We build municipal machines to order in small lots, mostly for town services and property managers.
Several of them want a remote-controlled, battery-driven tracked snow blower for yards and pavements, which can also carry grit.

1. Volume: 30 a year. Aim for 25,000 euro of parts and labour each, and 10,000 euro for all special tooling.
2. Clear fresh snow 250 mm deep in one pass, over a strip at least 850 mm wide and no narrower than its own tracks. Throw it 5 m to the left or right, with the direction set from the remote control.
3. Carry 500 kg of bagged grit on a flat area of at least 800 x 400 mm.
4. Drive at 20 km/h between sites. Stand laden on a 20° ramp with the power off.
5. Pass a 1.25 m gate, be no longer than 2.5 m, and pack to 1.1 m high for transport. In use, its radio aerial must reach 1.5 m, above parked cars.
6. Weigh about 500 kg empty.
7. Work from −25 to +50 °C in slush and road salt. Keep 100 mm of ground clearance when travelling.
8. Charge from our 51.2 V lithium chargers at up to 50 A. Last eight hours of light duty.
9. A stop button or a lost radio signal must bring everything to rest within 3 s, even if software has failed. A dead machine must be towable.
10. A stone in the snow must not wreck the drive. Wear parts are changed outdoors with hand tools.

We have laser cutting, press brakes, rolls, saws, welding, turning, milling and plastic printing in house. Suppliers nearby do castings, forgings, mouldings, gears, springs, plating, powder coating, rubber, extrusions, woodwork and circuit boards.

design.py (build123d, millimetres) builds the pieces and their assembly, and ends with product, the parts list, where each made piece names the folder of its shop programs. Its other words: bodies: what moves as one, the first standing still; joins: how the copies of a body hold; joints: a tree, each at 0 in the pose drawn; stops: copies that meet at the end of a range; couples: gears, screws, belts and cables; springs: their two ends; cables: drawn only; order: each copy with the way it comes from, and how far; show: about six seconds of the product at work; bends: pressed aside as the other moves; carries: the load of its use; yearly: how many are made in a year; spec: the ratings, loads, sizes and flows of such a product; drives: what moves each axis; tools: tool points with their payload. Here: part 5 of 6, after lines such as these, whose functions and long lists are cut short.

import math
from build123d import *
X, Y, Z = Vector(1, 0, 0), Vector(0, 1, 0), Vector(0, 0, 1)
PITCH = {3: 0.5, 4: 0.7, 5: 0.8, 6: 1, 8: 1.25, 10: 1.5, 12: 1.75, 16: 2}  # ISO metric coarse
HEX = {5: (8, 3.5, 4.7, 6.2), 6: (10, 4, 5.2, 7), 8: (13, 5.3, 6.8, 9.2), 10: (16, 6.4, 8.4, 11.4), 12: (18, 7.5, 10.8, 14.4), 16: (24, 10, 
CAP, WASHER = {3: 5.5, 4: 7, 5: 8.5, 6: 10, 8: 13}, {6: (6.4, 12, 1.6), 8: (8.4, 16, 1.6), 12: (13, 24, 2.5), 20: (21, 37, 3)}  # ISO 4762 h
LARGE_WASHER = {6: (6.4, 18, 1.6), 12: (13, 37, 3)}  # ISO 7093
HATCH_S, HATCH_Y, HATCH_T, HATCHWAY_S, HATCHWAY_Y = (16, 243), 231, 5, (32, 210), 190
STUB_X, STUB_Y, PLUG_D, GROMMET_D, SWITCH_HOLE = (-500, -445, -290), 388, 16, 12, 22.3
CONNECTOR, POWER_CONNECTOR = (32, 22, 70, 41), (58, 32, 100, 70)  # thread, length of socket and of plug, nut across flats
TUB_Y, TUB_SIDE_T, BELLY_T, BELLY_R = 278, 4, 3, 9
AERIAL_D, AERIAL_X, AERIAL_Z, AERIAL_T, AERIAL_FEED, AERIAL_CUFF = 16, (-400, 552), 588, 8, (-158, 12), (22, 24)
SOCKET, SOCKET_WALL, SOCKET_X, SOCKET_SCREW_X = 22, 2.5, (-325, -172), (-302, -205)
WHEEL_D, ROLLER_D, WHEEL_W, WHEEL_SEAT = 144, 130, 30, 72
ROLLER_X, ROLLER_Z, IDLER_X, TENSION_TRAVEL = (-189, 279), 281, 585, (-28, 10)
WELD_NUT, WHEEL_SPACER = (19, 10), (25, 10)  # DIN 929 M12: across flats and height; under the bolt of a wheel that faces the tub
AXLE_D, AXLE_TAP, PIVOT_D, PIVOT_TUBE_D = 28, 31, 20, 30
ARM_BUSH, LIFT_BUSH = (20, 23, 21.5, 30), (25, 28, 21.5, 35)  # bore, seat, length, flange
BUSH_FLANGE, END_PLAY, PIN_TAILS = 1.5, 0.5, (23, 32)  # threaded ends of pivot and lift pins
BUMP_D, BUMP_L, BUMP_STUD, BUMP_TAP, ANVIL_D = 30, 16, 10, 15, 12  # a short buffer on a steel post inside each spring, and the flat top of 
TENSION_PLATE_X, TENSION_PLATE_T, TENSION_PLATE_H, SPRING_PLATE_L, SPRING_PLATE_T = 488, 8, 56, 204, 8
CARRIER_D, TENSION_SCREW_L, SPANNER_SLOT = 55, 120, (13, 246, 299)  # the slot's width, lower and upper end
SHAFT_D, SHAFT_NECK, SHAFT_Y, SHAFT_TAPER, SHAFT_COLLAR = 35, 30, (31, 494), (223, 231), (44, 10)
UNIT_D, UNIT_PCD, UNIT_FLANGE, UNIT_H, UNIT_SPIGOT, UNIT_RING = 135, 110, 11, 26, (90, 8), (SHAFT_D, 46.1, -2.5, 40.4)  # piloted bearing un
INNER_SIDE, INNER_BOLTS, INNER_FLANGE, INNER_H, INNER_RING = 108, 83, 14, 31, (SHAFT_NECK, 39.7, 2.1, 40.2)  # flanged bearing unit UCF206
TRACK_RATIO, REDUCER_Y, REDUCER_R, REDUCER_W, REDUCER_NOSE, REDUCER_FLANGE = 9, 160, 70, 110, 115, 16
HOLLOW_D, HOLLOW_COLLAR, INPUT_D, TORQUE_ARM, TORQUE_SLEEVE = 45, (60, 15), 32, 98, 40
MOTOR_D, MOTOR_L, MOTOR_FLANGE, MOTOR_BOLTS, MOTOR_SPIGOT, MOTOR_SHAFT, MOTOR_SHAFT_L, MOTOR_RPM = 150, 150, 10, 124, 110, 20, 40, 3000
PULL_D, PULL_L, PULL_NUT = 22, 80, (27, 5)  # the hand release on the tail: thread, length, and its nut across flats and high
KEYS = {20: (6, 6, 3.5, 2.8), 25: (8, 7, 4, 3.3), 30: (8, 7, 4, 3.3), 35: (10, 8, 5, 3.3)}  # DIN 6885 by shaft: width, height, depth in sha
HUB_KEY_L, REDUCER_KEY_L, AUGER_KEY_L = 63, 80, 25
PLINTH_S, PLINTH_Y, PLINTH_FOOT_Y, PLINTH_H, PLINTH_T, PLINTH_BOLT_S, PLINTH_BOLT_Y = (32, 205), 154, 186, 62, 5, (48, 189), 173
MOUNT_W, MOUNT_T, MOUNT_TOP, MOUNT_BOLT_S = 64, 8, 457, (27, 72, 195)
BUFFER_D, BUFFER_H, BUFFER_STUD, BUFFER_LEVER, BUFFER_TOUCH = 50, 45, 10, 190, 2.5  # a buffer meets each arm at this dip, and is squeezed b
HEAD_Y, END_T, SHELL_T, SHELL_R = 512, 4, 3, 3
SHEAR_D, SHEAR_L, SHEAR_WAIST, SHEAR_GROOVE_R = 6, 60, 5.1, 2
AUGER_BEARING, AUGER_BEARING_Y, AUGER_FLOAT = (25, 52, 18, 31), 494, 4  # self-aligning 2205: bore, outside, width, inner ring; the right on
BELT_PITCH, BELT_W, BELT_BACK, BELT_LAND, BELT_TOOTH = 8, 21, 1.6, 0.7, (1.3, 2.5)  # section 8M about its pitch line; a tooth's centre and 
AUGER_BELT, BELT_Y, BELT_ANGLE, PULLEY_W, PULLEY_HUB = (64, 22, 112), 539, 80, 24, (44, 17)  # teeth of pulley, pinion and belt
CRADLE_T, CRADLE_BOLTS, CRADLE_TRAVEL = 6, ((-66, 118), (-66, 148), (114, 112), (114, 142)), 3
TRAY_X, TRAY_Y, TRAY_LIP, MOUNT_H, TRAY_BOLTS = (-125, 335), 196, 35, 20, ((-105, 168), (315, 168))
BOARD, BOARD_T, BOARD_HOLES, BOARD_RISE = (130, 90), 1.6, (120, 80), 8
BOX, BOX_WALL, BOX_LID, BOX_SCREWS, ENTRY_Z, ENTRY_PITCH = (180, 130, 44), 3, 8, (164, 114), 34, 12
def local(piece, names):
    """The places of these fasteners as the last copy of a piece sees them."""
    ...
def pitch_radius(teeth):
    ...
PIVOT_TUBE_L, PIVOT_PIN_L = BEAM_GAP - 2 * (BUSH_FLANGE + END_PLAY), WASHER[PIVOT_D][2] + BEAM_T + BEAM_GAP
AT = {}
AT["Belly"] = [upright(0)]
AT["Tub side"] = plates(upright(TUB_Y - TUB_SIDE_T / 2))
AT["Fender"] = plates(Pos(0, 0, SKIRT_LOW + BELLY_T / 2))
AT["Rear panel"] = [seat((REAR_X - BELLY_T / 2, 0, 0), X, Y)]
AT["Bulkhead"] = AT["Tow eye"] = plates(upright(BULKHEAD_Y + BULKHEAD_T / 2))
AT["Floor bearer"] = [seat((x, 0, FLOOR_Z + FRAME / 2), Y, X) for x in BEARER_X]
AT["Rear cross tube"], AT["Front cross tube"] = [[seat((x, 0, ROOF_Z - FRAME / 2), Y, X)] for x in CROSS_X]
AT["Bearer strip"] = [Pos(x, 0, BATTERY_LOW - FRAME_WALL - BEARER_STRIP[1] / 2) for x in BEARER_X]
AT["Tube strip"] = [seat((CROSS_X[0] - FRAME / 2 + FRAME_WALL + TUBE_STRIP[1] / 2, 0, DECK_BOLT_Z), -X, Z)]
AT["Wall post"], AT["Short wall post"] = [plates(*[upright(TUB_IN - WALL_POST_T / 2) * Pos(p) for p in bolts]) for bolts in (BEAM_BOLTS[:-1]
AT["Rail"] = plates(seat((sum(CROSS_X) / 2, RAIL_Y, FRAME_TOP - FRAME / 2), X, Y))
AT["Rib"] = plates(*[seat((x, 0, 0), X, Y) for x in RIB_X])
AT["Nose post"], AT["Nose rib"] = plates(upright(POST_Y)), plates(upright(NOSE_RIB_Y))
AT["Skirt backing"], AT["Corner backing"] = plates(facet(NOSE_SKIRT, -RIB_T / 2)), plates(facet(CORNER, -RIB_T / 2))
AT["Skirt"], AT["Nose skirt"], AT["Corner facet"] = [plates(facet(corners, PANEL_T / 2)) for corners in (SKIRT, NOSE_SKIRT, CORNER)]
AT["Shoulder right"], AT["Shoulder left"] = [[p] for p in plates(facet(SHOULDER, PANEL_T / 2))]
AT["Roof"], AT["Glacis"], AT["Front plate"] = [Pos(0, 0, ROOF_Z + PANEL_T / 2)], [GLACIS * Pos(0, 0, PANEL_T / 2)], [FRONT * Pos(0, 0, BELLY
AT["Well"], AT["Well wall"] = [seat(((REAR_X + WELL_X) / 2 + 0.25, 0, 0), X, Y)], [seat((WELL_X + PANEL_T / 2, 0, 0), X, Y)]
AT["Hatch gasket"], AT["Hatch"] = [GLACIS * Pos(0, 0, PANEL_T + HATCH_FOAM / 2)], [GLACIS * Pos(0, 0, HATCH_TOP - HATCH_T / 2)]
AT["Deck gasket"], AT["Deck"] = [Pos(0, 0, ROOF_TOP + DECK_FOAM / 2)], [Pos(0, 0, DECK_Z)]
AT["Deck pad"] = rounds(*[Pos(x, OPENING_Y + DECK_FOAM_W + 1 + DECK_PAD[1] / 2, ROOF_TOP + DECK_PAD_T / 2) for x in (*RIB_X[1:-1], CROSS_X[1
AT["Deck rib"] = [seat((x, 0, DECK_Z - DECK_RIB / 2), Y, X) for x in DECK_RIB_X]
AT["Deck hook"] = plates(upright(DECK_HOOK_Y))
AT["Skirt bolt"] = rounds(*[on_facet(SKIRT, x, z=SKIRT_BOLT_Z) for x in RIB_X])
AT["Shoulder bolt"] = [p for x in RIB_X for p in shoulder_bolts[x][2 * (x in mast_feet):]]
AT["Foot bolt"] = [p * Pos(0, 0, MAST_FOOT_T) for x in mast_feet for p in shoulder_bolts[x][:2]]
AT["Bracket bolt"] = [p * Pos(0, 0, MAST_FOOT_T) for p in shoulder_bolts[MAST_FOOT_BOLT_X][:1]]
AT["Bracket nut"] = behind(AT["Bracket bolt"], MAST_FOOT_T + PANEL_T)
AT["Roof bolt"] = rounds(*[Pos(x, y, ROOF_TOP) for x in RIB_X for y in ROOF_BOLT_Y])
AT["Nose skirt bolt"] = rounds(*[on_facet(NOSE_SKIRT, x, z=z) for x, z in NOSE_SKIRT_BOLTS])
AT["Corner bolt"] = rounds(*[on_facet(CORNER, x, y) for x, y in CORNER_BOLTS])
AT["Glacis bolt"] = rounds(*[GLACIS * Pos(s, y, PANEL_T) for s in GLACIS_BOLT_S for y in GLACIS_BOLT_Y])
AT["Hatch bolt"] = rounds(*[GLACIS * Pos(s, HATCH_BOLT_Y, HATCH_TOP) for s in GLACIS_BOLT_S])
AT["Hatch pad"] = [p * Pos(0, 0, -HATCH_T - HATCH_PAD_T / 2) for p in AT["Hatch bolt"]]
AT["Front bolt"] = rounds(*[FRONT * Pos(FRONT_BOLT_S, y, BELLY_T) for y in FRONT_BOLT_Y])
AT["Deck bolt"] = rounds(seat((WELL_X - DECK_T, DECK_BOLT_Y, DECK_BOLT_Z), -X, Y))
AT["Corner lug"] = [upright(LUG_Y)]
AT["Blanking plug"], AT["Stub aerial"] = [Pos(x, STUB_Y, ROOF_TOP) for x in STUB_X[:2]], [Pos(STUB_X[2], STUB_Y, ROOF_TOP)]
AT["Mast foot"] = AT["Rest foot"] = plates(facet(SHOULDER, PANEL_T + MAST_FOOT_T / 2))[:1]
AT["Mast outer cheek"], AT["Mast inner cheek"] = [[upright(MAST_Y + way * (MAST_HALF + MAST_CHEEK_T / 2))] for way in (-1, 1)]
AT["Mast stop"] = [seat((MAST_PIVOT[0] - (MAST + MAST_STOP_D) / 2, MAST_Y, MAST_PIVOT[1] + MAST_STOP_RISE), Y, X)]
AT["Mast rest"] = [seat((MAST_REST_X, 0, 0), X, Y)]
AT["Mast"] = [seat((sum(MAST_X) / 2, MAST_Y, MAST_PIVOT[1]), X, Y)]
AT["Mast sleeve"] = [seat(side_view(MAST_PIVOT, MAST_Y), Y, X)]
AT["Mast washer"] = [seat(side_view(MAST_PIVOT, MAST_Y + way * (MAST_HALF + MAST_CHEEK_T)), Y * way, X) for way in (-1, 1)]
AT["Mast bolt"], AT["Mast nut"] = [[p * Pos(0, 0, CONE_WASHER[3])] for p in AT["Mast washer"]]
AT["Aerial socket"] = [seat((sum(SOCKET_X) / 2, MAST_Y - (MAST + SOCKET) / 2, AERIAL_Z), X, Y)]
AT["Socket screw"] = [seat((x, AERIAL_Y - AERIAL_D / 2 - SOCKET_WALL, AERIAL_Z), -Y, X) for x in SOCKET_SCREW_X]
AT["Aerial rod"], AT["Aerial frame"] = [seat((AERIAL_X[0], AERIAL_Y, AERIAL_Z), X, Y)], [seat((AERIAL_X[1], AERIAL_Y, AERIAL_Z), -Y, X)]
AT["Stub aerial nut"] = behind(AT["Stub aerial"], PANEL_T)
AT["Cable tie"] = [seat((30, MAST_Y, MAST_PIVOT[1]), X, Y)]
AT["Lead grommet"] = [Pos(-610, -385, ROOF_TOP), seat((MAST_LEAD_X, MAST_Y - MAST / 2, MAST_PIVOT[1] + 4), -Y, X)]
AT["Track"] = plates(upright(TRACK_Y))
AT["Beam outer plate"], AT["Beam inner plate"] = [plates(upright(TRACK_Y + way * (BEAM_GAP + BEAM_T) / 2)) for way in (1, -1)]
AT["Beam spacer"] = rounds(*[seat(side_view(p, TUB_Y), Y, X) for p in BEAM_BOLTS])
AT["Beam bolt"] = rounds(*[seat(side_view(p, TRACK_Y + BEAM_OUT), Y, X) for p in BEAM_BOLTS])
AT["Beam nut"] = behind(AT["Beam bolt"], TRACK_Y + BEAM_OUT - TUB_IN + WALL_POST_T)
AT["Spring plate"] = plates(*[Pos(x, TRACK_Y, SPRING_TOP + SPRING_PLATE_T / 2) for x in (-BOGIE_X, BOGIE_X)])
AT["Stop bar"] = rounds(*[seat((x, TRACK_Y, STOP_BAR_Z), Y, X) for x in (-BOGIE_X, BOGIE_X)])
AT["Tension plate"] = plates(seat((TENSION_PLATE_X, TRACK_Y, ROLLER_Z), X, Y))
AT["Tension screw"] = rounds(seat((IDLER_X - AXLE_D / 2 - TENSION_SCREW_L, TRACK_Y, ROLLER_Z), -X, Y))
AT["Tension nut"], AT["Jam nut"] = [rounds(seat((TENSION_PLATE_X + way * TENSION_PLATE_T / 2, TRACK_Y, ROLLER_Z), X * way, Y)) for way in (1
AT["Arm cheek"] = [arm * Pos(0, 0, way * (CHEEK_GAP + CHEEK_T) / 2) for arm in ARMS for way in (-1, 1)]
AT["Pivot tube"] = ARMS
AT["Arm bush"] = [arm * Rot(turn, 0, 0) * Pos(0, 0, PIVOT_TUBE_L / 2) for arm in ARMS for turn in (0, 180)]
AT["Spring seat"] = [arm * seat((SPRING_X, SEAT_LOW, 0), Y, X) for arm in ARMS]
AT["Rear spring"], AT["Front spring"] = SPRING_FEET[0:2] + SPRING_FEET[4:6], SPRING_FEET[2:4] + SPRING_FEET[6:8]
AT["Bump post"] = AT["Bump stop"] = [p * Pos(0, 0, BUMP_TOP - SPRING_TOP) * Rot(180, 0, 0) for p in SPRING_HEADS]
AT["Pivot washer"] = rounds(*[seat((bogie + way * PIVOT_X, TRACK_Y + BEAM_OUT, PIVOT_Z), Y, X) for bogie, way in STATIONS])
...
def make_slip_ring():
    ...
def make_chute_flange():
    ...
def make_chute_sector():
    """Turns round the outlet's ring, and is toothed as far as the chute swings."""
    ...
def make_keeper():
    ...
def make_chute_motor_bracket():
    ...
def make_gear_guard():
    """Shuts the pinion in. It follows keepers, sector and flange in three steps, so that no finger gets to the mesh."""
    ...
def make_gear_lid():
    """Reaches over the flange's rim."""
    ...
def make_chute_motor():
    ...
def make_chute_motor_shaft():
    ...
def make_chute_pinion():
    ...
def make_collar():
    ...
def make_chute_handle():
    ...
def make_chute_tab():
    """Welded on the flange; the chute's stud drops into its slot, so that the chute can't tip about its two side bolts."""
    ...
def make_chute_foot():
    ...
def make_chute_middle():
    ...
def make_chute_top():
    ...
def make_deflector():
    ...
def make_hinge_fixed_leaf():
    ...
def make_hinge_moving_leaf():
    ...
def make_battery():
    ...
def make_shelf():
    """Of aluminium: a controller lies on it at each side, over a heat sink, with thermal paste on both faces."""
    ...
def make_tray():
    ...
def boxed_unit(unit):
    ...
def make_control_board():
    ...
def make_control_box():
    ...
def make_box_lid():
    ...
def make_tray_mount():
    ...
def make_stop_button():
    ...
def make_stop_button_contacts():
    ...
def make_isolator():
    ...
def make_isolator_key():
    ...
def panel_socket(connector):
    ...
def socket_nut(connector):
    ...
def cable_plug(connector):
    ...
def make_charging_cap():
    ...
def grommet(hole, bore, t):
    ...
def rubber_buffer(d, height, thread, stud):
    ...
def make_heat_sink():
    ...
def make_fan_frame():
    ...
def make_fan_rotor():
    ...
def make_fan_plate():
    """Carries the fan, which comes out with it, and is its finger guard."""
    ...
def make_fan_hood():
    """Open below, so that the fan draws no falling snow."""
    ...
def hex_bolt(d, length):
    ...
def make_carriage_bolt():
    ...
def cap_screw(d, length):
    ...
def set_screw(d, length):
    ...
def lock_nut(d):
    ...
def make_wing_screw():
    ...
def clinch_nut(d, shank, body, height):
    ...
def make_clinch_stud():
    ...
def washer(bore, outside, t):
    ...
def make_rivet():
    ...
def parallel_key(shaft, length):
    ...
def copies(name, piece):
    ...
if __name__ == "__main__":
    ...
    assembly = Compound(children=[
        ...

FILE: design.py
        *copies("Sprocket hub", make_sprocket_hub()),  # Sprocket hub
        *copies("Disc spacer", make_disc_spacer()),  # Disc spacer
        *copies("Sprocket wheel", make_sprocket_wheel()),  # Sprocket wheel
        *copies("Bearing unit", make_bearing_unit()),  # Bearing unit
        *copies("Bearing unit ring", unit_ring(UNIT_RING)),  # Bearing unit ring
        *copies("Inner bearing unit", make_inner_bearing_unit()),  # Inner bearing unit
        *copies("Inner unit ring", unit_ring(INNER_RING)),  # Inner unit ring
        *copies("Shaft seal", make_shaft_seal()),  # Shaft seal
        *copies("Reducer", make_reducer()),  # Reducer
        *copies("Reducer output", make_reducer_output()),  # Reducer output
        *copies("Reducer input", make_reducer_input()),  # Reducer input
        *copies("Torque bolt", hex_bolt(12, 70)),  # Torque bolt
        *copies("Torque nut", lock_nut(12)),  # Torque nut
        *copies("Track motor", make_track_motor()),  # Track motor
        *copies("Track motor rotor", make_track_motor_rotor()),  # Track motor rotor
        *copies("Brake", make_brake()),  # Brake
        *copies("Brake disc", make_brake_disc()),  # Brake disc
        *copies("Brake lever", make_brake_lever()),  # Brake lever
        *copies("Release body", make_release_body()),  # Release body
        *copies("Release handle", make_release_handle()),  # Release handle
        *copies("Release nut", make_release_nut()),  # Release nut
        *copies("Hub key", parallel_key(SHAFT_D, HUB_KEY_L)),  # Hub key
        *copies("Reducer key", parallel_key(SHAFT_NECK, REDUCER_KEY_L)),  # Reducer key
        *copies("Seal plate bolt", hex_bolt(12, 50)),  # Seal plate bolt
        *copies("Seal plate nut", lock_nut(12)),  # Seal plate nut
        *copies("Unit bolt", hex_bolt(10, 25)),  # Unit bolt
        *copies("Motor screw", cap_screw(8, 25)),  # Motor screw
        *copies("Brake screw", cap_screw(6, 70)),  # Brake screw
        *copies("Shaft bolt", hex_bolt(12, 35)),  # Shaft bolt
        *copies("Shaft washer", washer(*LARGE_WASHER[12])),  # Shaft washer
        *copies("Disc bolt", hex_bolt(8, 120)),  # Disc bolt
        *copies("Sprocket bolt", hex_bolt(8, 40)),  # Sprocket bolt
        *copies("Sprocket washer", washer(*WASHER[8])),  # Sprocket washer
        *copies("Pinion set screw", set_screw(6, 6)),  # Pinion set screw
        *copies("Ring screw", set_screw(6, 6)),  # Ring screw
        *copies("Wheel set screw", set_screw(8, 12)),  # Wheel set screw
        *copies("Plinth", make_plinth()),  # Plinth
        *copies("Mount", make_mount()),  # Mount
        *copies("Mount inner ear", make_mount_inner_ear()),  # Mount inner ear
        *copies("Mount outer ear", make_mount_outer_ear()),  # Mount outer ear
        *copies("Buffer seat", make_buffer_seat()),  # Buffer seat
        *copies("Buffer pad", make_buffer_pad()),  # Buffer pad
        *copies("Lift buffer", rubber_buffer(BUFFER_D, BUFFER_H, 10, BUFFER_STUD)),  # Lift buffer
        *copies("Lift boss", make_lift_boss()),  # Lift boss
        *copies("Push arm", make_push_arm()),  # Push arm
        *copies("Push tube", make_push_tube()),  # Push tube
        *copies("Strut", make_strut()),  # Strut
        *copies("Lift pin", make_lift_pin()),  # Lift pin
        *copies("Hitch sleeve", make_hitch_sleeve()),  # Hitch sleeve
        *copies("Winch", make_winch()),  # Winch
        *copies("Winch drum", make_winch_drum()),  # Winch drum
        *copies("Terminal boot", make_terminal_boot()),  # Terminal boot
        *copies("Rope end", make_rope_end()),  # Rope end
        *copies("Rope clip", make_rope_clip()),  # Rope clip
        *copies("Lift bush", flanged_bush(*LIFT_BUSH)),  # Lift bush
        *copies("Lift nut", lock_nut(16)),  # Lift nut
        *copies("Lift switch", make_lift_switch()),  # Lift switch
        *copies("Plinth bolt", hex_bolt(8, 25)),  # Plinth bolt
        *copies("Winch bolt", hex_bolt(8, 20)),  # Winch bolt
        *copies("Plinth nut", lock_nut(8)),  # Plinth nut
        *copies("Mount bolt", hex_bolt(12, 35)),  # Mount bolt
        *copies("Chin bolt", hex_bolt(12, 30)),  # Chin bolt
        *copies("Chin washer", washer(*WASHER[12])),  # Chin washer
        *copies("Push bolt", hex_bolt(12, 40)),  # Push bolt
        *copies("Hitch bolt", hex_bolt(12, 100)),  # Hitch bolt
        *copies("Push shim", washer(*WASHER[12])),  # Push shim
        *copies("Hitch shim", washer(*WASHER[12])),  # Hitch shim
        *copies("Sleeve shim", washer(*WASHER[12])),  # Sleeve shim
        *copies("Mount nut", lock_nut(12)),  # Mount nut
        *copies("Chin nut", lock_nut(12)),  # Chin nut
        *copies("Push nut", lock_nut(12)),  # Push nut
        *copies("Hitch nut", lock_nut(12)),  # Hitch nut
        *copies("Shell", make_shell()),  # Shell
        *copies("End plate left", make_end_plate_left()),  # End plate left
        *copies("End plate right", make_end_plate_right()),  # End plate right
        *copies("Head rib", make_head_rib()),  # Head rib
        *copies("Hitch lug", make_hitch_lug()),  # Hitch lug
        *copies("Cable stay", make_cable_stay()),  # Cable stay
        *copies("Closed housing", make_closed_housing()),  # Closed housing
        *copies("Open housing", make_open_housing()),  # Open housing
        *copies("Outlet", make_outlet()),  # Outlet
        *copies("Outlet ring", make_outlet_ring()),  # Outlet ring
        *copies("Chute motor bracket", make_chute_motor_bracket()),  # Chute motor bracket
        *copies("Scraper", make_scraper()),  # Scraper
        *copies("Skid", make_skid()),  # Skid
        *copies("Skid rear bracket", make_skid_rear_bracket()),  # Skid rear bracket
        *copies("Skid front bracket", make_skid_front_bracket()),  # Skid front bracket
        *copies("Auger tube", make_auger_tube()),  # Auger tube
        *copies("Auger hub", make_auger_hub()),  # Auger hub
        *copies("Flight left", make_flight_left()),  # Flight left
        *copies("Flight right", make_flight_right()),  # Flight right
        *copies("Paddle", make_paddle()),  # Paddle
        *copies("Idle stub", make_idle_stub()),  # Idle stub
        *copies("Drive stub", make_drive_stub()),  # Drive stub
        *copies("Auger sleeve", make_auger_sleeve()),  # Auger sleeve
        *copies("Cradle plate", make_cradle_plate()),  # Cradle plate
        *copies("Cradle base", make_cradle_base()),  # Cradle base
        *copies("Cover", make_cover()),  # Cover
        *copies("Cover end", make_cover_end()),  # Cover end
        *copies("Cover baffle", make_cover_baffle()),  # Cover baffle
        *copies("Guard rim", make_guard_rim()),  # Guard rim
        *copies("Guard face", make_guard_face()),  # Guard face
        *copies("Guard post", make_guard_post()),  # Guard post
        *copies("Scraper bolt", make_carriage_bolt()),  # Scraper bolt
        *copies("Skid bolt", hex_bolt(8, 25)),  # Skid bolt
        *copies("Auger motor bolt", hex_bolt(8, 20)),  # Auger motor bolt
        *copies("Housing bolt", hex_bolt(8, 20)),  # Housing bolt
        *copies("Cradle bolt", hex_bolt(8, 25)),  # Cradle bolt
        *copies("Skid washer", washer(*WASHER[8])),  # Skid washer
        *copies("Scraper nut", lock_nut(8)),  # Scraper nut
        *copies("Skid nut", lock_nut(8)),  # Skid nut
        *copies("Housing nut", lock_nut(8)),  # Housing nut
        *copies("Cradle nut", lock_nut(8)),  # Cradle nut
        *copies("Shear bolt", make_shear_bolt()),  # Shear bolt
        *copies("Shear nut", lock_nut(6)),  # Shear nut
        *copies("Auger bearing outer", bearing_ring(AUGER_BEARING, True)),  # Auger bearing outer
        *copies("Auger bearing inner", bearing_ring(AUGER_BEARING, False)),  # Auger bearing inner
        *copies("Auger circlip", make_auger_circlip()),  # Auger circlip
        *copies("Auger key", parallel_key(AUGER_BEARING[0], AUGER_KEY_L)),  # Auger key
        *copies("Auger pulley", make_auger_pulley()),  # Auger pulley
        *copies("Auger pinion", make_auger_pinion()),  # Auger pinion
        *copies("Auger belt", make_auger_belt()),  # Auger belt
        *copies("Auger motor", make_auger_motor()),  # Auger motor
        *copies("Auger motor rotor", make_auger_motor_rotor()),  # Auger motor rotor
        *copies("Cover rear bolt", hex_bolt(5, 8)),  # Cover rear bolt
        *copies("Cover front bolt", hex_bolt(5, 8)),  # Cover front bolt
        *copies("Cover nut", clinch_nut(5, 6.4, 8.7, 2)),  # Cover nut
        *copies("Base nut", clinch_nut(5, 6.4, 8.7, 2)),  # Base nut
        *copies("Guard bolt", hex_bolt(6, 12)),  # Guard bolt
        *copies("Chute bolt", hex_bolt(6, 12)),  # Chute bolt
        *copies("Chute flange", make_chute_flange()),  # Chute flange
        *copies("Collar", make_collar()),  # Collar
        *copies("Chute handle", make_chute_handle()),  # Chute handle
        *copies("Chute tab", make_chute_tab()),  # Chute tab
        *copies("Chute sector", make_chute_sector()),  # Chute sector
        *copies("Chute pinion", make_chute_pinion()),  # Chute pinion
        *copies("Gear guard", make_gear_guard()),  # Gear guard
        *copies("Gear lid", make_gear_lid()),  # Gear lid
        *copies("Gear guard screw", cap_screw(5, 40)),  # Gear guard screw
        *copies("Chute foot", make_chute_foot()),  # Chute foot
        *copies("Chute middle", make_chute_middle()),  # Chute middle
        *copies("Chute top", make_chute_top()),  # Chute top
        *copies("Deflector", make_deflector()),  # Deflector
        *copies("Slip ring", make_slip_ring()),  # Slip ring
        *copies("Keeper", make_keeper()),  # Keeper
        *copies("Chute motor", make_chute_motor()),  # Chute motor
        *copies("Chute motor shaft", make_chute_motor_shaft()),  # Chute motor shaft
        *copies("Hinge fixed leaf", make_hinge_fixed_leaf()),  # Hinge fixed leaf
        *copies("Hinge moving leaf", make_hinge_moving_leaf()),  # Hinge moving leaf
        *copies("Chute rivet", make_rivet()),  # Chute rivet
        *copies("Deflector rivet", make_rivet()),  # Deflector rivet
        *copies("Chute motor screw", cap_screw(5, 12)),  # Chute motor screw
        *copies("Pinion screw", cap_screw(6, 12)),  # Pinion screw
        *copies("Pinion washer", washer(*LARGE_WASHER[6])),  # Pinion washer
        *copies("Clamp washer", washer(*WASHER[6])),  # Clamp washer
        *copies("Keeper bolt", hex_bolt(6, 25)),  # Keeper bolt
        *copies("Keeper nut", lock_nut(6)),  # Keeper nut
        *copies("Chute nut", lock_nut(6)),  # Chute nut
        *copies("Stud nut", lock_nut(6)),  # Stud nut
        *copies("Chute stud", make_clinch_stud()),  # Chute stud
        *copies("Clamp screw", make_wing_screw()),  # Clamp screw
        *copies("Clamp nut", clinch_nut(6, 8.7, 11, 4)),  # Clamp nut
        *copies("Shelf", make_shelf()),  # Shelf
        *copies("Tray", make_tray()),  # Tray
        *copies("Control board", make_control_board()),  # Control board
        *copies("Battery", make_battery()),  # Battery
        *copies("Track controller", boxed_unit("Motor controller")),  # Track controller
        *copies("Auger controller", boxed_unit("Motor controller")),  # Auger controller
        *copies("Contactor", boxed_unit("Contactor")),  # Contactor
        *copies("Fuse block", boxed_unit("Fuse block")),  # Fuse block
        *copies("Negative bar", boxed_unit("Negative bar")),  # Negative bar
        *copies("Main fuse", boxed_unit("Main fuse")),  # Main fuse
        *copies("Converter", boxed_unit("Converter")),  # Converter
        *copies("Winch relay", boxed_unit("Winch relay")),  # Winch relay
        *copies("Receiver", boxed_unit("Receiver")),  # Receiver
        *copies("Auxiliary fuses", boxed_unit("Auxiliary fuses")),  # Auxiliary fuses
        *copies("Winch converter", boxed_unit("Winch converter")),  # Winch converter
        *copies("Control fuse", boxed_unit("Control fuse")),  # Control fuse
        *copies("Safety relay", boxed_unit("Safety relay")),  # Safety relay
        *copies("Chute driver", boxed_unit("Chute driver")),  # Chute driver
        *copies("Braking chopper", boxed_unit("Braking chopper")),  # Braking chopper
        *copies("Auger brake", boxed_unit("Auger brake")),  # Auger brake
        *copies("Tray mount", make_tray_mount()),  # Tray mount
        *copies("Control box", make_control_box()),  # Control box
        *copies("Box lid", make_box_lid()),  # Box lid
        *copies("Stop button", make_stop_button()),  # Stop button
        *copies("Stop button contacts", make_stop_button_contacts()),  # Stop button contacts
        *copies("Isolator", make_isolator()),  # Isolator
        *copies("Isolator key", make_isolator_key()),  # Isolator key
        *copies("Chute socket", panel_socket(CONNECTOR)),  # Chute socket
        *copies("Auger socket", panel_socket(POWER_CONNECTOR)),  # Auger socket
        *copies("Charging socket", panel_socket(CONNECTOR)),  # Charging socket
        *copies("Chute plug", cable_plug(CONNECTOR)),  # Chute plug
        *copies("Auger plug", cable_plug(POWER_CONNECTOR)),  # Auger plug
        *copies("Charging cap", make_charging_cap()),  # Charging cap
        *copies("Socket nut", socket_nut(CONNECTOR)),  # Socket nut
        *copies("Auger socket nut", socket_nut(POWER_CONNECTOR)),  # Auger socket nut
        *copies("Winch grommet", grommet(GROMMET_D, 8, HATCH_T)),  # Winch grommet
        *copies("Side grommet", grommet(GROMMET_D, 8, TUB_SIDE_T)),  # Side grommet
        *copies("Battery screw", cap_screw(8, 20)),  # Battery screw
        *copies("Shelf screw", cap_screw(5, 12)),  # Shelf screw
        *copies("Fuse screw", cap_screw(5, 12)),  # Fuse screw
        *copies("Tray screw", cap_screw(6, 8)),  # Tray screw
        *copies("Board screw", cap_screw(3, 6)),  # Board screw
        *copies("Lid screw", cap_screw(4, 12)),  # Lid screw
        *copies("Shelf unit screw", cap_screw(5, 16)),  # Shelf unit screw
        *copies("Tray unit screw", cap_screw(5, 16)),  # Tray unit screw
        *copies("Shelf unit nut", lock_nut(5)),  # Shelf unit nut
        *copies("Tray unit nut", lock_nut(5)),  # Tray unit nut
        *copies("Nose unit screw", cap_screw(5, 16)),  # Nose unit screw
        *copies("Nose unit nut", lock_nut(5)),  # Nose unit nut
        *copies("Heat sink", make_heat_sink()),  # Heat sink
        *copies("Sink screw", cap_screw(5, 20)),  # Sink screw
        *copies("Sink nut", lock_nut(5)),  # Sink nut
        *copies("Nose sink screw", cap_screw(5, 50)),  # Nose sink screw
        *copies("Fan plate", make_fan_plate()),  # Fan plate
        *copies("Fan hood", make_fan_hood()),  # Fan hood
        *copies("Fan frame", make_fan_frame()),  # Fan frame
        *copies("Fan rotor", make_fan_rotor()),  # Fan rotor
        *copies("Fan screw", cap_screw(4, 45)),  # Fan screw
        *copies("Fan plate bolt", hex_bolt(6, 12)),  # Fan plate bolt
        *copies("Fan plate nut", clinch_nut(6, 8.7, 11, 4)),  # Fan plate nut
    ])


# ---------------------------------------------------------------- the product

STEEL, C45, ALUMINIUM, ACETAL = "mild steel S235", "steel C45", "aluminium 6061-T6", "acetal (POM)"
ORANGE, BLUE, RED, WHITE, GREY, BLACK, ZINC = "#e8641b paint", "#1c68bd paint", "#b51a10 paint", "#e9ebec paint", "#b9c1c7 paint", "#19191b paint", "zinc steel"
ROAD_WHEEL, ROLLER = [f"rubber-tyred track wheel {d} x {WHEEL_W} with sealed ball bearing 20 x 47 x 14" for d in (WHEEL_D, ROLLER_D)]
BEARING_UNIT, INNER_UNIT = "piloted flange bearing unit UCFC207, shaft 35, spigot 90", "four-bolt flange ball bearing unit, size 206, bore 30"
REDUCER_UNIT = f"shaft-mounted bevel-helical reducer {TRACK_RATIO}:1, 300 N m, input to 6000 rpm, oil-filled, bore 30, with torque arm"
TRACK_MOTOR = "finned brushless motor 48 V 3 kW 3000 rpm, 6000 with field weakening, IP65, with Hall sensors and thermistor"
AUGER_DRIVE = "fan-cooled brushless motor 48 V 4 kW 2500 rpm, IP65, with Hall sensors and thermistor"
AUGER_BEARING_UNIT = "self-aligning ball bearing 2205-2RS, 25 x 52 x 18"
CHUTE_DRIVE = "self-locking worm gear motor 12 V 30 W, 25 rpm, 5 N m, with multi-turn absolute encoder and hand release"
BRAKE_UNIT = "spring-applied holding brake 24 N m, 12 V 30 W, 6000 rpm, bore 20, 128 x 57.4, with self-returning hand release"
RELEASE_UNIT = "twist-lock pull control M22, travel 30, with wire rope and 2 NC contacts, IP67"
FAN_UNIT = "axial fan 120 x 120 x 38, 48 V 20 W, 300 m3/h, closed corners, IP68"
WINCH_UNIT = "electric winch 9 kN with motor 12 V 750 W, planetary gearbox 153:1, load brake and drum pulse sensor"
STOP_BUTTON, ISOLATOR = "emergency stop button, 22 mm, 2 NC, 10 A, IP65", "battery isolator switch 60 V 400 A, IP67"


def made(finish, material=STEEL, **more):
    return {"material": material, "finish": finish, **more}


def standard(name, finish=ZINC):
    return {"bought": name, "finish": finish}


def bought(name, material, finish, grams, threads=(), **more):
    return {"bought": name, "material": material, "finish": finish, "grams": grams, **({"threads": threads} if threads else {}), **more}


def xyz(v):
    return [round(c, 4) for c in Vector(v)]


def tapped(d, start, end, male=False, pitch=None):
    return [{"male": male, "d": d, "pitch": pitch or PITCH[d], "from": xyz(start), "to": xyz(end)}]

def screwed(piece, d, screw, grip, depth):
    """The tapped holes of a bought unit, under the screws that go into it."""
    places = local(piece, [screw])
    return [thread for p in places[-len(places) // len(AT[piece]):] for thread in tapped(d, *[(p * Pos(0, 0, -z)).position for z in (grip, grip + depth)])]


def pulley(teeth, bore, screw, grams):
    return bought(f"timing pulley 8M, {teeth} teeth, for a belt {BELT_W} wide, finished bore {bore} with keyway", C45, "blackened steel", grams,
                  tapped(screw, (pitch_radius(teeth) - 5, 0, 0), (bore / 2 + KEYS[bore][3], 0, 0)))


def wheel_bolt(length, grams):
    return bought(f"hex flange bolt M12 x {length}, class 8.8, zinc plated, DIN 6921", "steel, class 8.8", "blackened steel", grams, tapped(12, (0, 0, -3.5), (0, 0, -length), male=True))


def ring_of(unit, ring, grams):
    return bought(unit, "bearing steel 100Cr6", "bright steel", grams, tapped(6, *[(grub(ring) * Pos(0, 0, z)).position for z in (-1.2, -6)]))


def receptacle(connector, poles, grams):
    d, length = connector[:2]
    return bought(f"circular panel socket M{d}, {poles}, IP67", "pa6 and copper", "black plastic", grams,
                  tapped(d, (0, 0, 0), (0, 0, -12), male=True, pitch=1.5) + tapped(d, (0, 0, 5), (0, 0, length), male=True, pitch=1.5))


def coupling(connector, name, grams):
    return bought(name, "pa6", "black plastic", grams, tapped(connector[0], (0, 0, 8), (0, 0, connector[1]), pitch=1.5))


def locknut(connector, grams):
    return bought(f"locknut M{connector[0]} x 1.5", "pa6", "black plastic", grams, tapped(connector[0], (0, 0, 0), (0, 0, 7), pitch=1.5))


# Every screw that goes into a tapped hole, a weld nut or a clinch nut is fitted with medium threadlocker, but for the wing screws.
# The ball bearings are sealed on both sides. The panels' seams only shed water: the tub drains, and each electric unit is closed in itself.
KINDS = [
    # hull
    (made(ORANGE), "Belly", "Tub side", "Fender", "Rear panel", "Bulkhead", "Tow eye", "Floor bearer", "Bearer strip", "Rear cross tube", "Tube strip", "Front cross tube", "Wall post",
     "Short wall post", "Rail", "Rib", "Nose post", "Nose rib", "Skirt backing", "Corner backing", "Skirt", "Shoulder left", "Shoulder right", "Nose skirt", "Corner facet", "Roof",
     "Well", "Well wall", "Glacis", "Front plate", "Hatch", "Hatch pad", "Deck", "Deck pad", "Deck rib", "Deck hook", "Corner lug"),
    (made("black rubber", "foam"), "Hatch gasket", "Deck gasket"),
    (standard("ISO4017 M6x10", ORANGE), "Skirt bolt", "Shoulder bolt", "Roof bolt", "Nose skirt bolt", "Corner bolt", "Glacis bolt", "Front bolt"),
    (standard("ISO4017 M6x16", ORANGE), "Deck bolt", "Hatch bolt", "Foot bolt", "Bracket bolt"),
    (standard("ISO7040 M6"), "Bracket nut"),
    (bought("snap-in nylon blanking plug with a raised cap, for a 16 mm hole", "pa66", "black plastic", 3), "Blanking plug"),
    (bought("stub aerial 2.4 GHz, M8 stud", "brass", "black plastic", 15, tapped(8, (0, 0, 0), (0, 0, -13), male=True)), "Stub aerial"),
    (standard("ISO7040 M8"), "Stub aerial nut"),
    # aerial mast
    (made(ORANGE), "Mast foot", "Rest foot", "Mast outer cheek", "Mast inner cheek", "Mast stop", "Mast rest", "Mast", "Mast sleeve", "Aerial socket"),
    (bought("collinear aerial 868 MHz in a glass-fibre tube 16 x 952, with a tapped foot", "glass fibre and brass", BLACK, 320, screwed("Aerial rod", 5, "Socket screw", SOCKET_WALL, AERIAL_D)), "Aerial rod"),
    (made("black plastic", "ASA"), "Aerial frame"),
    (standard("ISO4017 M10x90", ORANGE), "Mast bolt"),
    (bought("conical spring washer DIN 6796 M10, 23 x 2.5", "spring steel", ORANGE, 6.5), "Mast washer"),
    (standard("ISO7040 M10"), "Mast nut"),
    (standard("ISO7380 M5x12"), "Socket screw"),
    (bought("cable tie 4.8 x 250, nylon, 220 N", "pa66", "black plastic", 1.5, flexible=True), "Cable tie"),
    (bought("rubber grommet for a 12 mm hole, 12 x 8, 2 mm panel", "rubber", "black rubber", 0.9), "Lead grommet"),
    # running gear
    (made(ORANGE), "Beam outer plate", "Beam inner plate", "Beam spacer", "Spring plate", "Bump post", "Stop bar", "Tension plate", "Arm cheek", "Pivot tube", "Spring seat"),
    (made(ORANGE, folder="axle"), "Wheel axle", "Roller axle"),
    (made(ZINC), "Idler axle", "Wheel spacer"),
    (made(ZINC, threads=tapped(12, (-CARRIER_D / 2, 0, 0), (-AXLE_D / 2, 0, 0))), "Idler carrier"),
    (made(ORANGE, C45, threads=tapped(12, (0, 0, -PIVOT_PIN_L - 3), (0, 0, -PIVOT_PIN_L - PIN_TAILS[0]), male=True)), "Pivot pin"),
    (standard("ISO7089 M20", ORANGE), "Pivot washer"),
    (made(ORANGE, "spring steel"), "Rear spring", "Front spring"),
    (bought("flanged plain bush 20 x 23 x 21.5, flange 30, plastic", "filled pa6 with solid lubricant", "dark grey plastic", 3.8), "Arm bush"),
    (bought(f"polyurethane buffer {BUMP_D} x {BUMP_L}, 90 Shore A, 10 kN, M8 stud", "polyurethane rubber", "black rubber", 25, tapped(8, (0, 0, 0), (0, 0, -BUMP_STUD), male=True)), "Bump stop"),
    (standard("ISO4017 M12x200", ORANGE), "Beam bolt"),
    (standard(f"ISO4017 M12x{TENSION_SCREW_L}"), "Tension screw"),
    (standard("ISO4032 M12"), "Tension nut", "Jam nut"),
    (bought("hexagon weld nut M12, DIN 929", STEEL, ORANGE, 14, tapped(12, (0, 0, 0), (0, 0, WELD_NUT[1]))), "Beam nut"),
    (standard("ISO7040 M12"), "Pivot nut"),
    (bought(ROAD_WHEEL, "pa6 with a rubber tyre", "#1c1d1e plastic", 400), "Road wheel"),
    (bought(ROAD_WHEEL, "bearing steel", "#1c1d1e plastic", 70), "Road wheel bearing outer"),
    (bought(ROAD_WHEEL, "bearing steel", "bright steel", 36), "Road wheel bearing inner"),
    (bought(ROLLER, "pa6 with a rubber tyre", "#1c1d1e plastic", 320), "Roller", "Idler"),
    (bought(ROLLER, "bearing steel", "#1c1d1e plastic", 70), "Roller bearing outer", "Idler bearing outer"),
    (bought(ROLLER, "bearing steel", "bright steel", 36), "Roller bearing inner", "Idler bearing inner"),
    (wheel_bolt(25, 46), "Road wheel bolt", "Roller bolt", "Idler bolt"),
    (wheel_bolt(35, 55), "Inner wheel bolt"),
    (bought("endless corded rubber track 190 x 50.5 x 57", "rubber", "black rubber", 10000), "Track"),
    # track drives
    (made("chrome", C45), "Drive shaft"),
    (made(ORANGE), "Seal plate", "Guard disc", "Face disc"),
    (made("#19191b anodised aluminium", ALUMINIUM), "Sprocket hub", "Disc spacer"),
    (made("black plastic", ACETAL), "Sprocket wheel"),
    (bought(BEARING_UNIT, "cast iron", "green paint", 1450), "Bearing unit"),
    (ring_of(BEARING_UNIT, UNIT_RING, 216), "Bearing unit ring"),
    (bought(INNER_UNIT, "cast iron", "green paint", 960), "Inner bearing unit"),
    (ring_of(INNER_UNIT, INNER_RING, 140), "Inner unit ring"),
    (bought("rotary shaft seal 35 x 52 x 7, type AS, nbr", "rubber", "black rubber", 18), "Shaft seal"),
    (bought(REDUCER_UNIT, "aluminium and steel", "grey aluminium", 9600, screwed("Reducer", 8, "Motor screw", MOTOR_FLANGE, REDUCER_FLANGE + 2)), "Reducer"),
    (bought(REDUCER_UNIT, "steel", "bright steel", 1050, tapped(8, (HOLLOW_COLLAR[0] / 2, 0, COLLAR_SCREW_Z), (SHAFT_NECK / 2 + KEYS[SHAFT_NECK][3], 0, COLLAR_SCREW_Z))), "Reducer output"),
    (bought(REDUCER_UNIT, "steel", "bright steel", 400), "Reducer input"),
    (standard("ISO4017 M12x70"), "Torque bolt"),
    (bought(TRACK_MOTOR, "aluminium", "dark grey paint", 10100, [thread for p in brake_seats for thread in tapped(6, p - Z * MOTOR_L, p - Z * (MOTOR_L - 16))]), "Track motor"),
    (bought(TRACK_MOTOR, "steel", "bright steel", 480), "Track motor rotor"),
    (bought(BRAKE_UNIT, "mild steel", ZINC, 3200), "Brake"),
    (bought(BRAKE_UNIT, "steel hub, aluminium disc with linings", "blackened steel", 255), "Brake disc"),
    (bought(BRAKE_UNIT, "mild steel", ZINC, 190), "Brake lever"),
    (bought(RELEASE_UNIT, "brass", "chrome", 120, tapped(PULL_D, (0, 0, -0.5), (0, 0, -16), male=True, pitch=1.5)), "Release body"),
    (bought(RELEASE_UNIT, "stainless steel and pa6", "yellow plastic", 65), "Release handle"),
    (bought("locknut M22 x 1.5", "brass", "chrome", 10, tapped(PULL_D, (0, 0, 0), (0, 0, PULL_NUT[1]), pitch=1.5)), "Release nut"),
    (bought("parallel key DIN6885 A 10 x 8 x 63, steel C45", C45, "bright steel", 38), "Hub key"),
    (bought("parallel key DIN6885 A 8 x 7 x 80, steel C45", C45, "bright steel", 34), "Reducer key"),
    (standard("ISO4017 M12x50"), "Seal plate bolt"),
    (standard("ISO7040 M12"), "Seal plate nut", "Torque nut"),
    (standard("ISO4017 M10x25"), "Unit bolt"),
    (standard("ISO4762 M8x25"), "Motor screw"),
    (standard("ISO4762 M6x70"), "Brake screw"),
    (standard("ISO4017 M12x35", ORANGE), "Shaft bolt"),
    (bought("large washer ISO7093 M12, 37 x 3, zinc steel", "zinc steel", ORANGE, 22), "Shaft washer"),
    (standard("ISO4017 M8x120", ORANGE), "Disc bolt"),
    (standard("ISO4017 M8x40"), "Sprocket bolt"),
    (standard("ISO7089 M8"), "Sprocket washer"),
    (standard("ISO4026 M6x6"), "Pinion set screw", "Ring screw"),
    (standard("ISO4026 M8x12"), "Wheel set screw"),
    # winch and hitch
    (made(BLACK), "Plinth", "Mount", "Mount inner ear", "Mount outer ear", "Buffer seat", "Lift boss", "Push arm", "Buffer pad", "Push tube", "Strut"),
    (bought(f"rubber buffer {BUFFER_D} x {BUFFER_H}, 55 Shore A, 5 kN, M10 stud", "rubber", "black rubber", 135, tapped(10, (0, 0, 0), (0, 0, -BUFFER_STUD), male=True)), "Lift buffer"),
    (made(ZINC, C45, threads=tapped(16, (0, 0, MOUNT_T - MOUNT_W - 4), (0, 0, MOUNT_T - MOUNT_W - PIN_TAILS[1]), male=True)), "Lift pin"),
    (made(ZINC), "Hitch sleeve"),
    (bought(WINCH_UNIT, "aluminium and steel", BLACK, 5200, screwed("Winch", 8, "Winch bolt", PLINTH_T, 18)), "Winch"),
    (bought(WINCH_UNIT, "steel", "grey steel", 1300), "Winch drum"),
    (bought("terminal boot for an M6 stud", "rubber", "red rubber", 3), "Terminal boot"),
    (bought("thimble for 5 mm wire rope, with the rope's eye", "steel", ZINC, 60), "Rope end"),
    (bought("wire rope clip DIN 741, size 5", "steel", ZINC, 15), "Rope clip"),
    (bought("flanged plain bush 25 x 28 x 21.5, flange 35, plastic", "filled pa6 with solid lubricant", "dark grey plastic", 4.7), "Lift bush"),
    (standard("ISO7040 M16"), "Lift nut"),
    (bought("inductive proximity switch M12 x 1, 4 mm, NPN, normally closed, 10 to 30 V, IP67", "brass", "chrome", 30, tapped(12, (0, 0, 0), (0, 0, -15), male=True, pitch=1)), "Lift switch"),
    (standard("ISO4017 M8x25"), "Plinth bolt"),
    (standard("ISO4017 M8x20"), "Winch bolt"),
    (standard("ISO7040 M8"), "Plinth nut"),
    (standard("ISO4017 M12x35", ORANGE), "Mount bolt"),
    (standard("ISO4017 M12x30"), "Chin bolt"),
    (standard("ISO7089 M12"), "Chin washer"),

    (bought("shim washers 13 x 24, stacked to suit", "steel", ZINC, 6), "Push shim", "Hitch shim", "Sleeve shim"),
    (standard("ISO4017 M12x40"), "Push bolt"),
    (standard("ISO4017 M12x100"), "Hitch bolt"),
    (standard("ISO7040 M12"), "Mount nut", "Chin nut", "Push nut", "Hitch nut"),
    # blower head
    (made(BLUE), "Shell", "End plate left", "End plate right", "Head rib", "Hitch lug", "Cable stay", "Closed housing", "Open housing", "Outlet", "Outlet ring", "Chute motor bracket"),
    (made(BLUE, "wear steel 450 HB"), "Scraper"),
    (made(WHITE, "structural steel S355"), "Skid"),
    (made(WHITE), "Skid rear bracket", "Skid front bracket"),
    (made(RED), "Auger tube", "Auger hub", "Flight left", "Flight right", "Paddle"),
    (made(ZINC, C45), "Idle stub", "Drive stub"),
    (made(ZINC), "Auger sleeve"),
    (made(BLACK), "Cradle plate", "Cradle base", "Cover", "Cover end", "Cover baffle", "Guard rim", "Guard face", "Guard post"),
    (bought("carriage bolt M8 x 25, DIN 603, class 4.6, zinc plated", "zinc steel", ZINC, 15, tapped(8, (0, 0, -6.25), (0, 0, -25), male=True)), "Scraper bolt"),
    (standard("ISO4017 M8x25"), "Skid bolt"),
    (standard("ISO4017 M8x20"), "Auger motor bolt", "Housing bolt"),
    (standard("ISO4017 M8x25"), "Cradle bolt"),
    (standard("ISO7089 M8"), "Skid washer"),
    (standard("ISO7040 M8"), "Scraper nut", "Skid nut", "Housing nut", "Cradle nut"),
    (bought("hexagon shear bolt M6 x 60 with two grooves, waist 5.1, class 5.8, zinc plated", "steel, class 5.8", ZINC, 15,
            tapped(SHEAR_D, (0, 0, -42), (0, 0, -SHEAR_L), male=True)), "Shear bolt"),
    (standard("ISO7040 M6"), "Shear nut"),
    (bought(AUGER_BEARING_UNIT, "bearing steel 100Cr6", "bright steel", 115), "Auger bearing outer"),
    (bought(AUGER_BEARING_UNIT, "bearing steel 100Cr6", "bright steel", 45), "Auger bearing inner"),
    (bought("parallel key DIN6885 A 8 x 7 x 25, steel C45", C45, "bright steel", 10), "Auger key"),
    (pulley(AUGER_BELT[0], AUGER_BEARING[0], 8, 2300), "Auger pulley"),
    (pulley(AUGER_BELT[1], MOTOR_SHAFT, 6, 400), "Auger pinion"),
    (bought(f"timing belt 8M with carbon cords, {AUGER_BELT[2] * BELT_PITCH} x {BELT_W}, 12 kW on this pinion", "rubber", "black rubber", 90, flexible=True), "Auger belt"),
    (bought(AUGER_DRIVE, "aluminium", "dark grey paint", 13700, screwed("Auger motor", 8, "Auger motor bolt", CRADLE_T, 18)), "Auger motor"),
    (bought(AUGER_DRIVE, "steel", "bright steel", 260), "Auger motor rotor"),
    (standard("ISO4017 M5x8"), "Cover rear bolt", "Cover front bolt"),
    (standard("CLINCH M5"), "Cover nut", "Base nut"),
    (standard("ISO4017 M6x12"), "Guard bolt", "Chute bolt"),
    # chute
    (made(BLUE), "Chute flange", "Collar", "Chute handle", "Chute tab", "Chute sector", "Gear lid"),
    (made("#1c68bd plastic", "ASA"), "Gear guard"),
    (standard("ISO4762 M5x40"), "Gear guard screw"),
    (made(ZINC), "Chute pinion"),
    (made(GREY), "Chute foot", "Chute middle", "Chute top", "Deflector"),
    (made("black plastic", ACETAL), "Slip ring", "Keeper"),
    (bought(CHUTE_DRIVE, "zinc and steel", BLACK, 750, screwed("Chute motor", 5, "Chute motor screw", END_T, 10)), "Chute motor"),
    (bought(CHUTE_DRIVE, "steel", "bright steel", 60, screwed("Chute motor shaft", 6, "Pinion screw", 1.9, 14)), "Chute motor shaft"),
    (bought("steel strip hinge 134 x 47 x 1.5", "steel", "#1b3f7a paint", 42), "Hinge fixed leaf", "Hinge moving leaf"),
    (standard("RIVET 4x3"), "Chute rivet", "Deflector rivet"),
    (standard("ISO4762 M5x12"), "Chute motor screw"),
    (standard("ISO4762 M6x12"), "Pinion screw"),
    (bought("large washer ISO7093 M6, 18 x 1.6, zinc steel", "zinc steel", ZINC, 2.8), "Pinion washer"),
    (standard("ISO7089 M6"), "Clamp washer"),
    (standard("ISO4017 M6x25"), "Keeper bolt"),
    (standard("ISO7040 M6"), "Keeper nut", "Chute nut", "Stud nut"),
    (standard("STUD M6x16"), "Chute stud"),
    (bought("wing screw M6 x 25, DIN 316, zinc steel", "malleable iron and steel 4.6", ZINC, 16, tapped(6, (0, 0, 0), (0, 0, -25), male=True)), "Clamp screw"),
    (standard("CLINCH M6"), "Clamp nut"),
    # electrics
    (made("aluminium", "aluminium 5052-H32"), "Shelf", "Tray"),
    (made("green plastic", "FR4"), "Control board"),
    (bought("LiFePO4 battery pack 51.2 V 160 Ah, 400 A, with BMS, thermistors, heater and a fused 50 A charging port, IP65", "steel case with cells", "dark grey paint", 88000,
            screwed("Battery", 6, "Tray mount", 0, 21) + screwed("Battery", 5, "Fuse screw", 3, 11)), "Battery"),
    (bought("regenerative brushless motor controller 48 V, 72 V at most, 100 A, 250 A peak, CAN, enable and quick-stop inputs, fan output, IP65", "aluminium", "grey aluminium", 1500),
     "Track controller", "Auger controller"),
    (bought("braking chopper with resistor, clamps at 60 V, 200 A, 20 kJ, fed from the bus, IP65", "aluminium", "grey aluminium", 1900), "Braking chopper"),
    (bought("motor braking unit: contactor with 3 NC poles of 250 A and resistors 3 x 0.12 ohm, coil 12 V 6 W, IP65", "aluminium", "grey aluminium", 950), "Auger brake"),
    (bought("sealed DC contactor 48 V 400 A with precharge and mirror contact, coil 12 V 4 W", "pa6 and copper", "black plastic", 550), "Contactor"),
    (bought("covered fuse block 80 V, 3 x 150 A, 200 A and 30 A", "pa6 and copper", "black plastic", 470), "Fuse block"),
    (bought("busbar 400 A, seven M6 studs, covered", "pa6 and copper", "black plastic", 260), "Negative bar"),
    (bought("fuse 400 A 80 V in a covered holder", "pa6 and copper", "black plastic", 180), "Main fuse"),
    (bought("DC-DC converter 48 V (72 at most) to 12 V 15 A, IP67", "aluminium", "grey aluminium", 450), "Converter"),
    (bought("DC-DC converter 48 V (72 at most) to 12 V, limited to 60 A, IP67", "aluminium", "grey aluminium", 1700), "Winch converter"),
    (bought("fuse 10 A 80 V in a sealed holder", "pa6 and copper", "black plastic", 40), "Control fuse"),
    (bought("safety relay 12 V, two channels, with an instant and a 1.5 s delayed contact of 10 A and contactor feedback, IP67", "pa6 and copper", "yellow plastic", 280), "Safety relay"),
    (bought("DC motor driver 12 V, limited to 5 A, with encoder input and CAN, IP65", "aluminium", "grey aluminium", 180), "Chute driver"),
    (bought("sealed winch reversing relay 12 V 250 A", "pa6 and copper", "black plastic", 600), "Winch relay"),
    (bought("radio receiver 868 MHz and 2.4 GHz, 12 V, CAN, with two fail-safe stop contacts, IP65", "pa6 and copper", "black plastic", 110), "Receiver"),
    (bought("covered fuse block 32 V, 80 A and 7.5 A", "pa6 and copper", "black plastic", 200), "Auxiliary fuses"),
    (bought("rubber mount 20 x 20, M6 stud and tapped hole", "rubber on steel plates", "black rubber", 20,
            tapped(6, (0, 0, 0), (0, 0, -18), male=True) + tapped(6, (0, 0, MOUNT_H), (0, 0, MOUNT_H - 6))), "Tray mount"),
    (bought("flanged junction box 180 x 130, IP66, with membrane entries", "polycarbonate", "light grey plastic", 210,
            screwed("Control box", 3, "Board screw", BOARD_T, 6.5) + screwed("Control box", 4, "Lid screw", BOX_LID - 4, 12)), "Control box"),
    (bought("clear lid with gasket for a junction box 180 x 130, IP66", "polycarbonate", "clear", 100), "Box lid"),
    (bought(STOP_BUTTON, "pa6", "red plastic", 28, tapped(22, (0, 0, -0.5), (0, 0, -13), male=True, pitch=1.5)), "Stop button"),
    (bought(STOP_BUTTON, "pa6", "grey plastic", 32, tapped(22, (0, 0, -BELLY_T), (0, 0, -13), pitch=1.5)), "Stop button contacts"),
    (bought(ISOLATOR, "pa6 and copper", "black plastic", 220, tapped(22, (0, 0, 0), (0, 0, 14), male=True, pitch=1.5)), "Isolator"),
    (bought(ISOLATOR, "pa6", "red plastic", 25, tapped(22, (0, 0, 0), (0, 0, 14), pitch=1.5)), "Isolator key"),
    (receptacle(CONNECTOR, "8 poles, 10 A", 60), "Chute socket"),
    (receptacle(POWER_CONNECTOR, "3 poles of 250 A and 8 for signals", 380), "Auger socket"),
    (receptacle(CONNECTOR, "2 poles of 50 A and 2 pilot contacts", 70), "Charging socket"),
    (coupling(CONNECTOR, "cable plug M32, 8 poles, 10 A, IP67", 90), "Chute plug"),
    (coupling(POWER_CONNECTOR, "cable plug M58 with cable clamp, 3 poles of 250 A and 8 for signals, IP67", 560), "Auger plug"),
    (coupling(CONNECTOR, "sealing cap for a panel socket M32, which bridges its pilot contacts", 20), "Charging cap"),
    (locknut(CONNECTOR, 6), "Socket nut"),
    (locknut(POWER_CONNECTOR, 14), "Auger socket nut"),
    (bought("rubber grommet for a 12 mm hole, 12 x 8, 5 mm panel", "rubber", "black rubber", 1), "Winch grommet"),
    (bought("rubber grommet for a 12 mm hole, 12 x 8, 4 mm panel", "rubber", "black rubber", 1), "Side grommet"),
    (standard("ISO4762 M8x20"), "Battery screw"),
    (standard("ISO4762 M5x12"), "Shelf screw", "Fuse screw"),
    (standard("ISO4762 M6x8"), "Tray screw"),
    (standard("ISO4762 M3x6"), "Board screw"),
    (standard("ISO4762 M4x12"), "Lid screw"),
    (standard("ISO4762 M5x16"), "Shelf unit screw", "Tray unit screw", "Nose unit screw"),
    (standard("ISO7040 M5"), "Shelf unit nut", "Tray unit nut", "Nose unit nut", "Sink nut"),
    # cooling
    (made("aluminium", "aluminium 6063-T6"), "Heat sink"),
    (standard("ISO4762 M5x20"), "Sink screw"),
    (standard("ISO4762 M5x50"), "Nose sink screw"),
    (made(ORANGE), "Fan plate", "Fan hood"),
    (bought(FAN_UNIT, "pbt, glass-filled", "black plastic", 240), "Fan frame"),
    (bought(FAN_UNIT, "pbt, glass-filled, on a steel ring magnet", "dark grey plastic", 130), "Fan rotor"),
    (standard("ISO4762 M4x45"), "Fan screw"),
    (standard("ISO4017 M6x12", ORANGE), "Fan plate bolt"),
    (standard("CLINCH M6"), "Fan plate nut"),
    # retaining ring
    (bought("bore circlip DIN 472 52 x 2, groove 55 x 2.15", "spring steel", "blackened spring steel", 9), "Auger circlip"),
]
PIECES = {name: entry if "bought" in entry else {"folder": name.lower().replace(" ", "_"), **entry} for entry, *names in KINDS for name in names}


def each(*names):
    return [f"{name}-{k + 1}" for name in names for k in range(len(AT[name]))]


def share(k, of, *names):
    """The copies that belong to the kth of so many like groups."""
    return [copy for name in names for copy in each(name)[k * len(AT[name]) // of:(k + 1) * len(AT[name]) // of]]


def pairs(how, many, *others):
    """Each of many is joined to the copy of each other piece that it belongs to."""
    return [[copy, each(other)[k * len(AT[other]) // len(AT[many])], how] for other in others for k, copy in enumerate(each(many))]


def across(how, one, *others):
    return [[a, b, how] for a in each(one) for b in each(*others)]


# The welds are MIG fillets; the sheet of chute and covers is TIG welded.
JOINS = [
    *pairs("weld", "Tub side", "Belly"), *pairs("weld", "Fender", "Tub side", "Rear panel"), *pairs("weld", "Rear panel", "Belly"), *pairs("weld", "Bulkhead", "Belly"), *pairs("weld", "Tow eye", "Belly"),
    *across("weld", "Tub side", "Floor bearer", "Rear cross tube", "Front cross tube"), *pairs("weld", "Rail", "Rear cross tube", "Front cross tube"),
    *pairs("weld", "Bearer strip", "Floor bearer"), *pairs("weld", "Tube strip", "Rear cross tube"), *pairs("weld", "Wall post", "Tub side", "Belly"), *pairs("weld", "Short wall post", "Tub side"),
    *[[copy, bearer, "weld"] for name, bearer in zip(("Bulkhead", "Short wall post"), each("Floor bearer")) for copy in each(name)], *pairs("weld", "Nose post", "Belly"),
    *pairs("weld", "Rib", "Fender", "Tub side"), *pairs("weld", "Nose post", "Tub side"), *pairs("weld", "Nose rib", "Tub side"),
    *pairs("weld", "Skirt backing", "Fender"), *pairs("weld", "Corner backing", "Skirt backing"),
    *pairs("weld", "Well", "Roof", "Well wall"), *pairs("weld", "Deck rib", "Deck"), *pairs("weld", "Deck hook", "Deck"), *pairs("weld", "Corner lug", "Shoulder left"),
    *pairs("weld", "Deck pad", "Roof"), *pairs("weld", "Hatch pad", "Hatch"), *pairs("glue", "Deck gasket", "Roof"), *pairs("glue", "Hatch gasket", "Glacis"),
    *across("weld", "Mast foot", "Mast outer cheek", "Mast inner cheek"), *across("weld", "Mast stop", "Mast outer cheek", "Mast inner cheek"),
    *pairs("weld", "Mast rest", "Rest foot"), *across("weld", "Mast", "Mast sleeve", "Aerial socket"), *pairs("glue", "Aerial frame", "Aerial rod"), *pairs("tie", "Cable tie", "Mast"),
    *pairs("snap", "Blanking plug", "Roof"), *pairs("snap", "Side grommet", "Tub side"), *pairs("snap", "Winch grommet", "Hatch"),
    ["Lead grommet-1", "Roof-1", "snap"], ["Lead grommet-2", "Mast-1", "snap"],
    *[join for piece in ("Beam spacer", "Spring plate", "Stop bar", "Tension plate", "Roller axle") for join in pairs("weld", piece, "Beam inner plate", "Beam outer plate")],
    *pairs("weld", "Bump post", "Spring plate"), *[[nut, post, "weld"] for s in (0, 1) for nut, post in zip(share(s, 2, "Beam nut"), share(s, 2, "Wall post", "Short wall post"))],
    *pairs("weld", "Arm cheek", "Pivot tube", "Wheel axle", "Spring seat"), *pairs("press", "Arm bush", "Pivot tube"), *pairs("press", "Shaft seal", "Seal plate"),
    *pairs("weld", "Mount", "Mount inner ear", "Mount outer ear"), *pairs("weld", "Lift boss", "Push arm"), *pairs("weld", "Push arm", "Push tube"), *pairs("weld", "Strut", "Push tube"),
    *pairs("weld", "Buffer seat", "Mount inner ear", "Mount outer ear"), *pairs("weld", "Buffer pad", "Push arm"),
    *pairs("press", "Lift bush", "Lift boss"), *pairs("linked", "Rope end", "Hitch sleeve"), *pairs("clamp", "Rope clip", "Rope end"), *pairs("press", "Terminal boot", "Winch"),

    *across("weld", "Shell", "End plate left", "End plate right", "Head rib", "Hitch lug", "Cable stay", "Outlet"), *across("weld", "Outlet", "Outlet ring", "Chute motor bracket"),
    *pairs("weld", "Skid", "Skid rear bracket", "Skid front bracket"), *across("weld", "Auger tube", "Auger hub", "Flight left", "Flight right", "Paddle"),
    ["Auger bearing inner-1", "Idle stub-1", "press"], ["Auger bearing inner-2", "Drive stub-1", "press"], ["Auger bearing outer-2", "Open housing-1", "press"],
    ["Auger circlip-1", "Open housing-1", "snap"],
    *across("weld", "Cradle plate", "Cradle base", "Guard post"), *across("weld", "Cover", "Cover end", "Cover baffle"), *pairs("weld", "Guard rim", "Guard face"),
    *pairs("press", "Cover nut", "Cover"), *pairs("press", "Base nut", "Cradle base"), *pairs("press", "Clamp nut", "Chute top"), *pairs("press", "Chute stud", "Chute foot"),
    *across("weld", "Chute flange", "Collar", "Chute handle", "Chute tab"), *across("weld", "Chute middle", "Chute foot", "Chute top"),
    *pairs("weld", "Fan hood", "Fan plate"), *pairs("press", "Fan plate nut", "Belly"),
]

BODIES, JOINTS, COUPLES, STOPS, SPRINGS, DRIVES = {"hull": each("Belly")}, [], [], [], [], []


def joint(name, on, moves, place, axis, kind="hinge", **more):
    """Adds a body and the joint that it moves on."""
    BODIES[name] = moves
    JOINTS.append({"name": name, "type": kind, "on": on, "moves": name, "at": xyz(place.position), "axis": xyz(axis), **more})


def wheels(kind, k, on, s):
    """The twin wheels of the kth axle of their kind, which the track of side s turns."""
    for n in (2 * k, 2 * k + 1):
        name = f"{kind.lower()} {n + 1}"
        joint(name, on, [each(kind)[n], each(f"{kind} bearing outer")[n]], AT[kind][n], Y)
        COUPLES.append({"follows": name, "drive": f"{SIDES[s]} track", "between": [each(kind)[n], share(s, 2, "Sprocket wheel")[1 - n % 2]], "belt": each("Track")[s]})


SIDES = ("right", "left")
NUT_RUNS = {nut: (round(360 * (x - TENSION_PLATE_X - way * (TENSION_PLATE_T / 2 + HEX[12][2])) / PITCH[12]), end)  # degrees to the piece that ends each nut's run
            for nut, way, x, end in (("Tension nut", 1, IDLER_X - CARRIER_D / 2, "Idler carrier"), ("Jam nut", -1, AT["Tension screw"][0].position.X, "Tension screw"))}
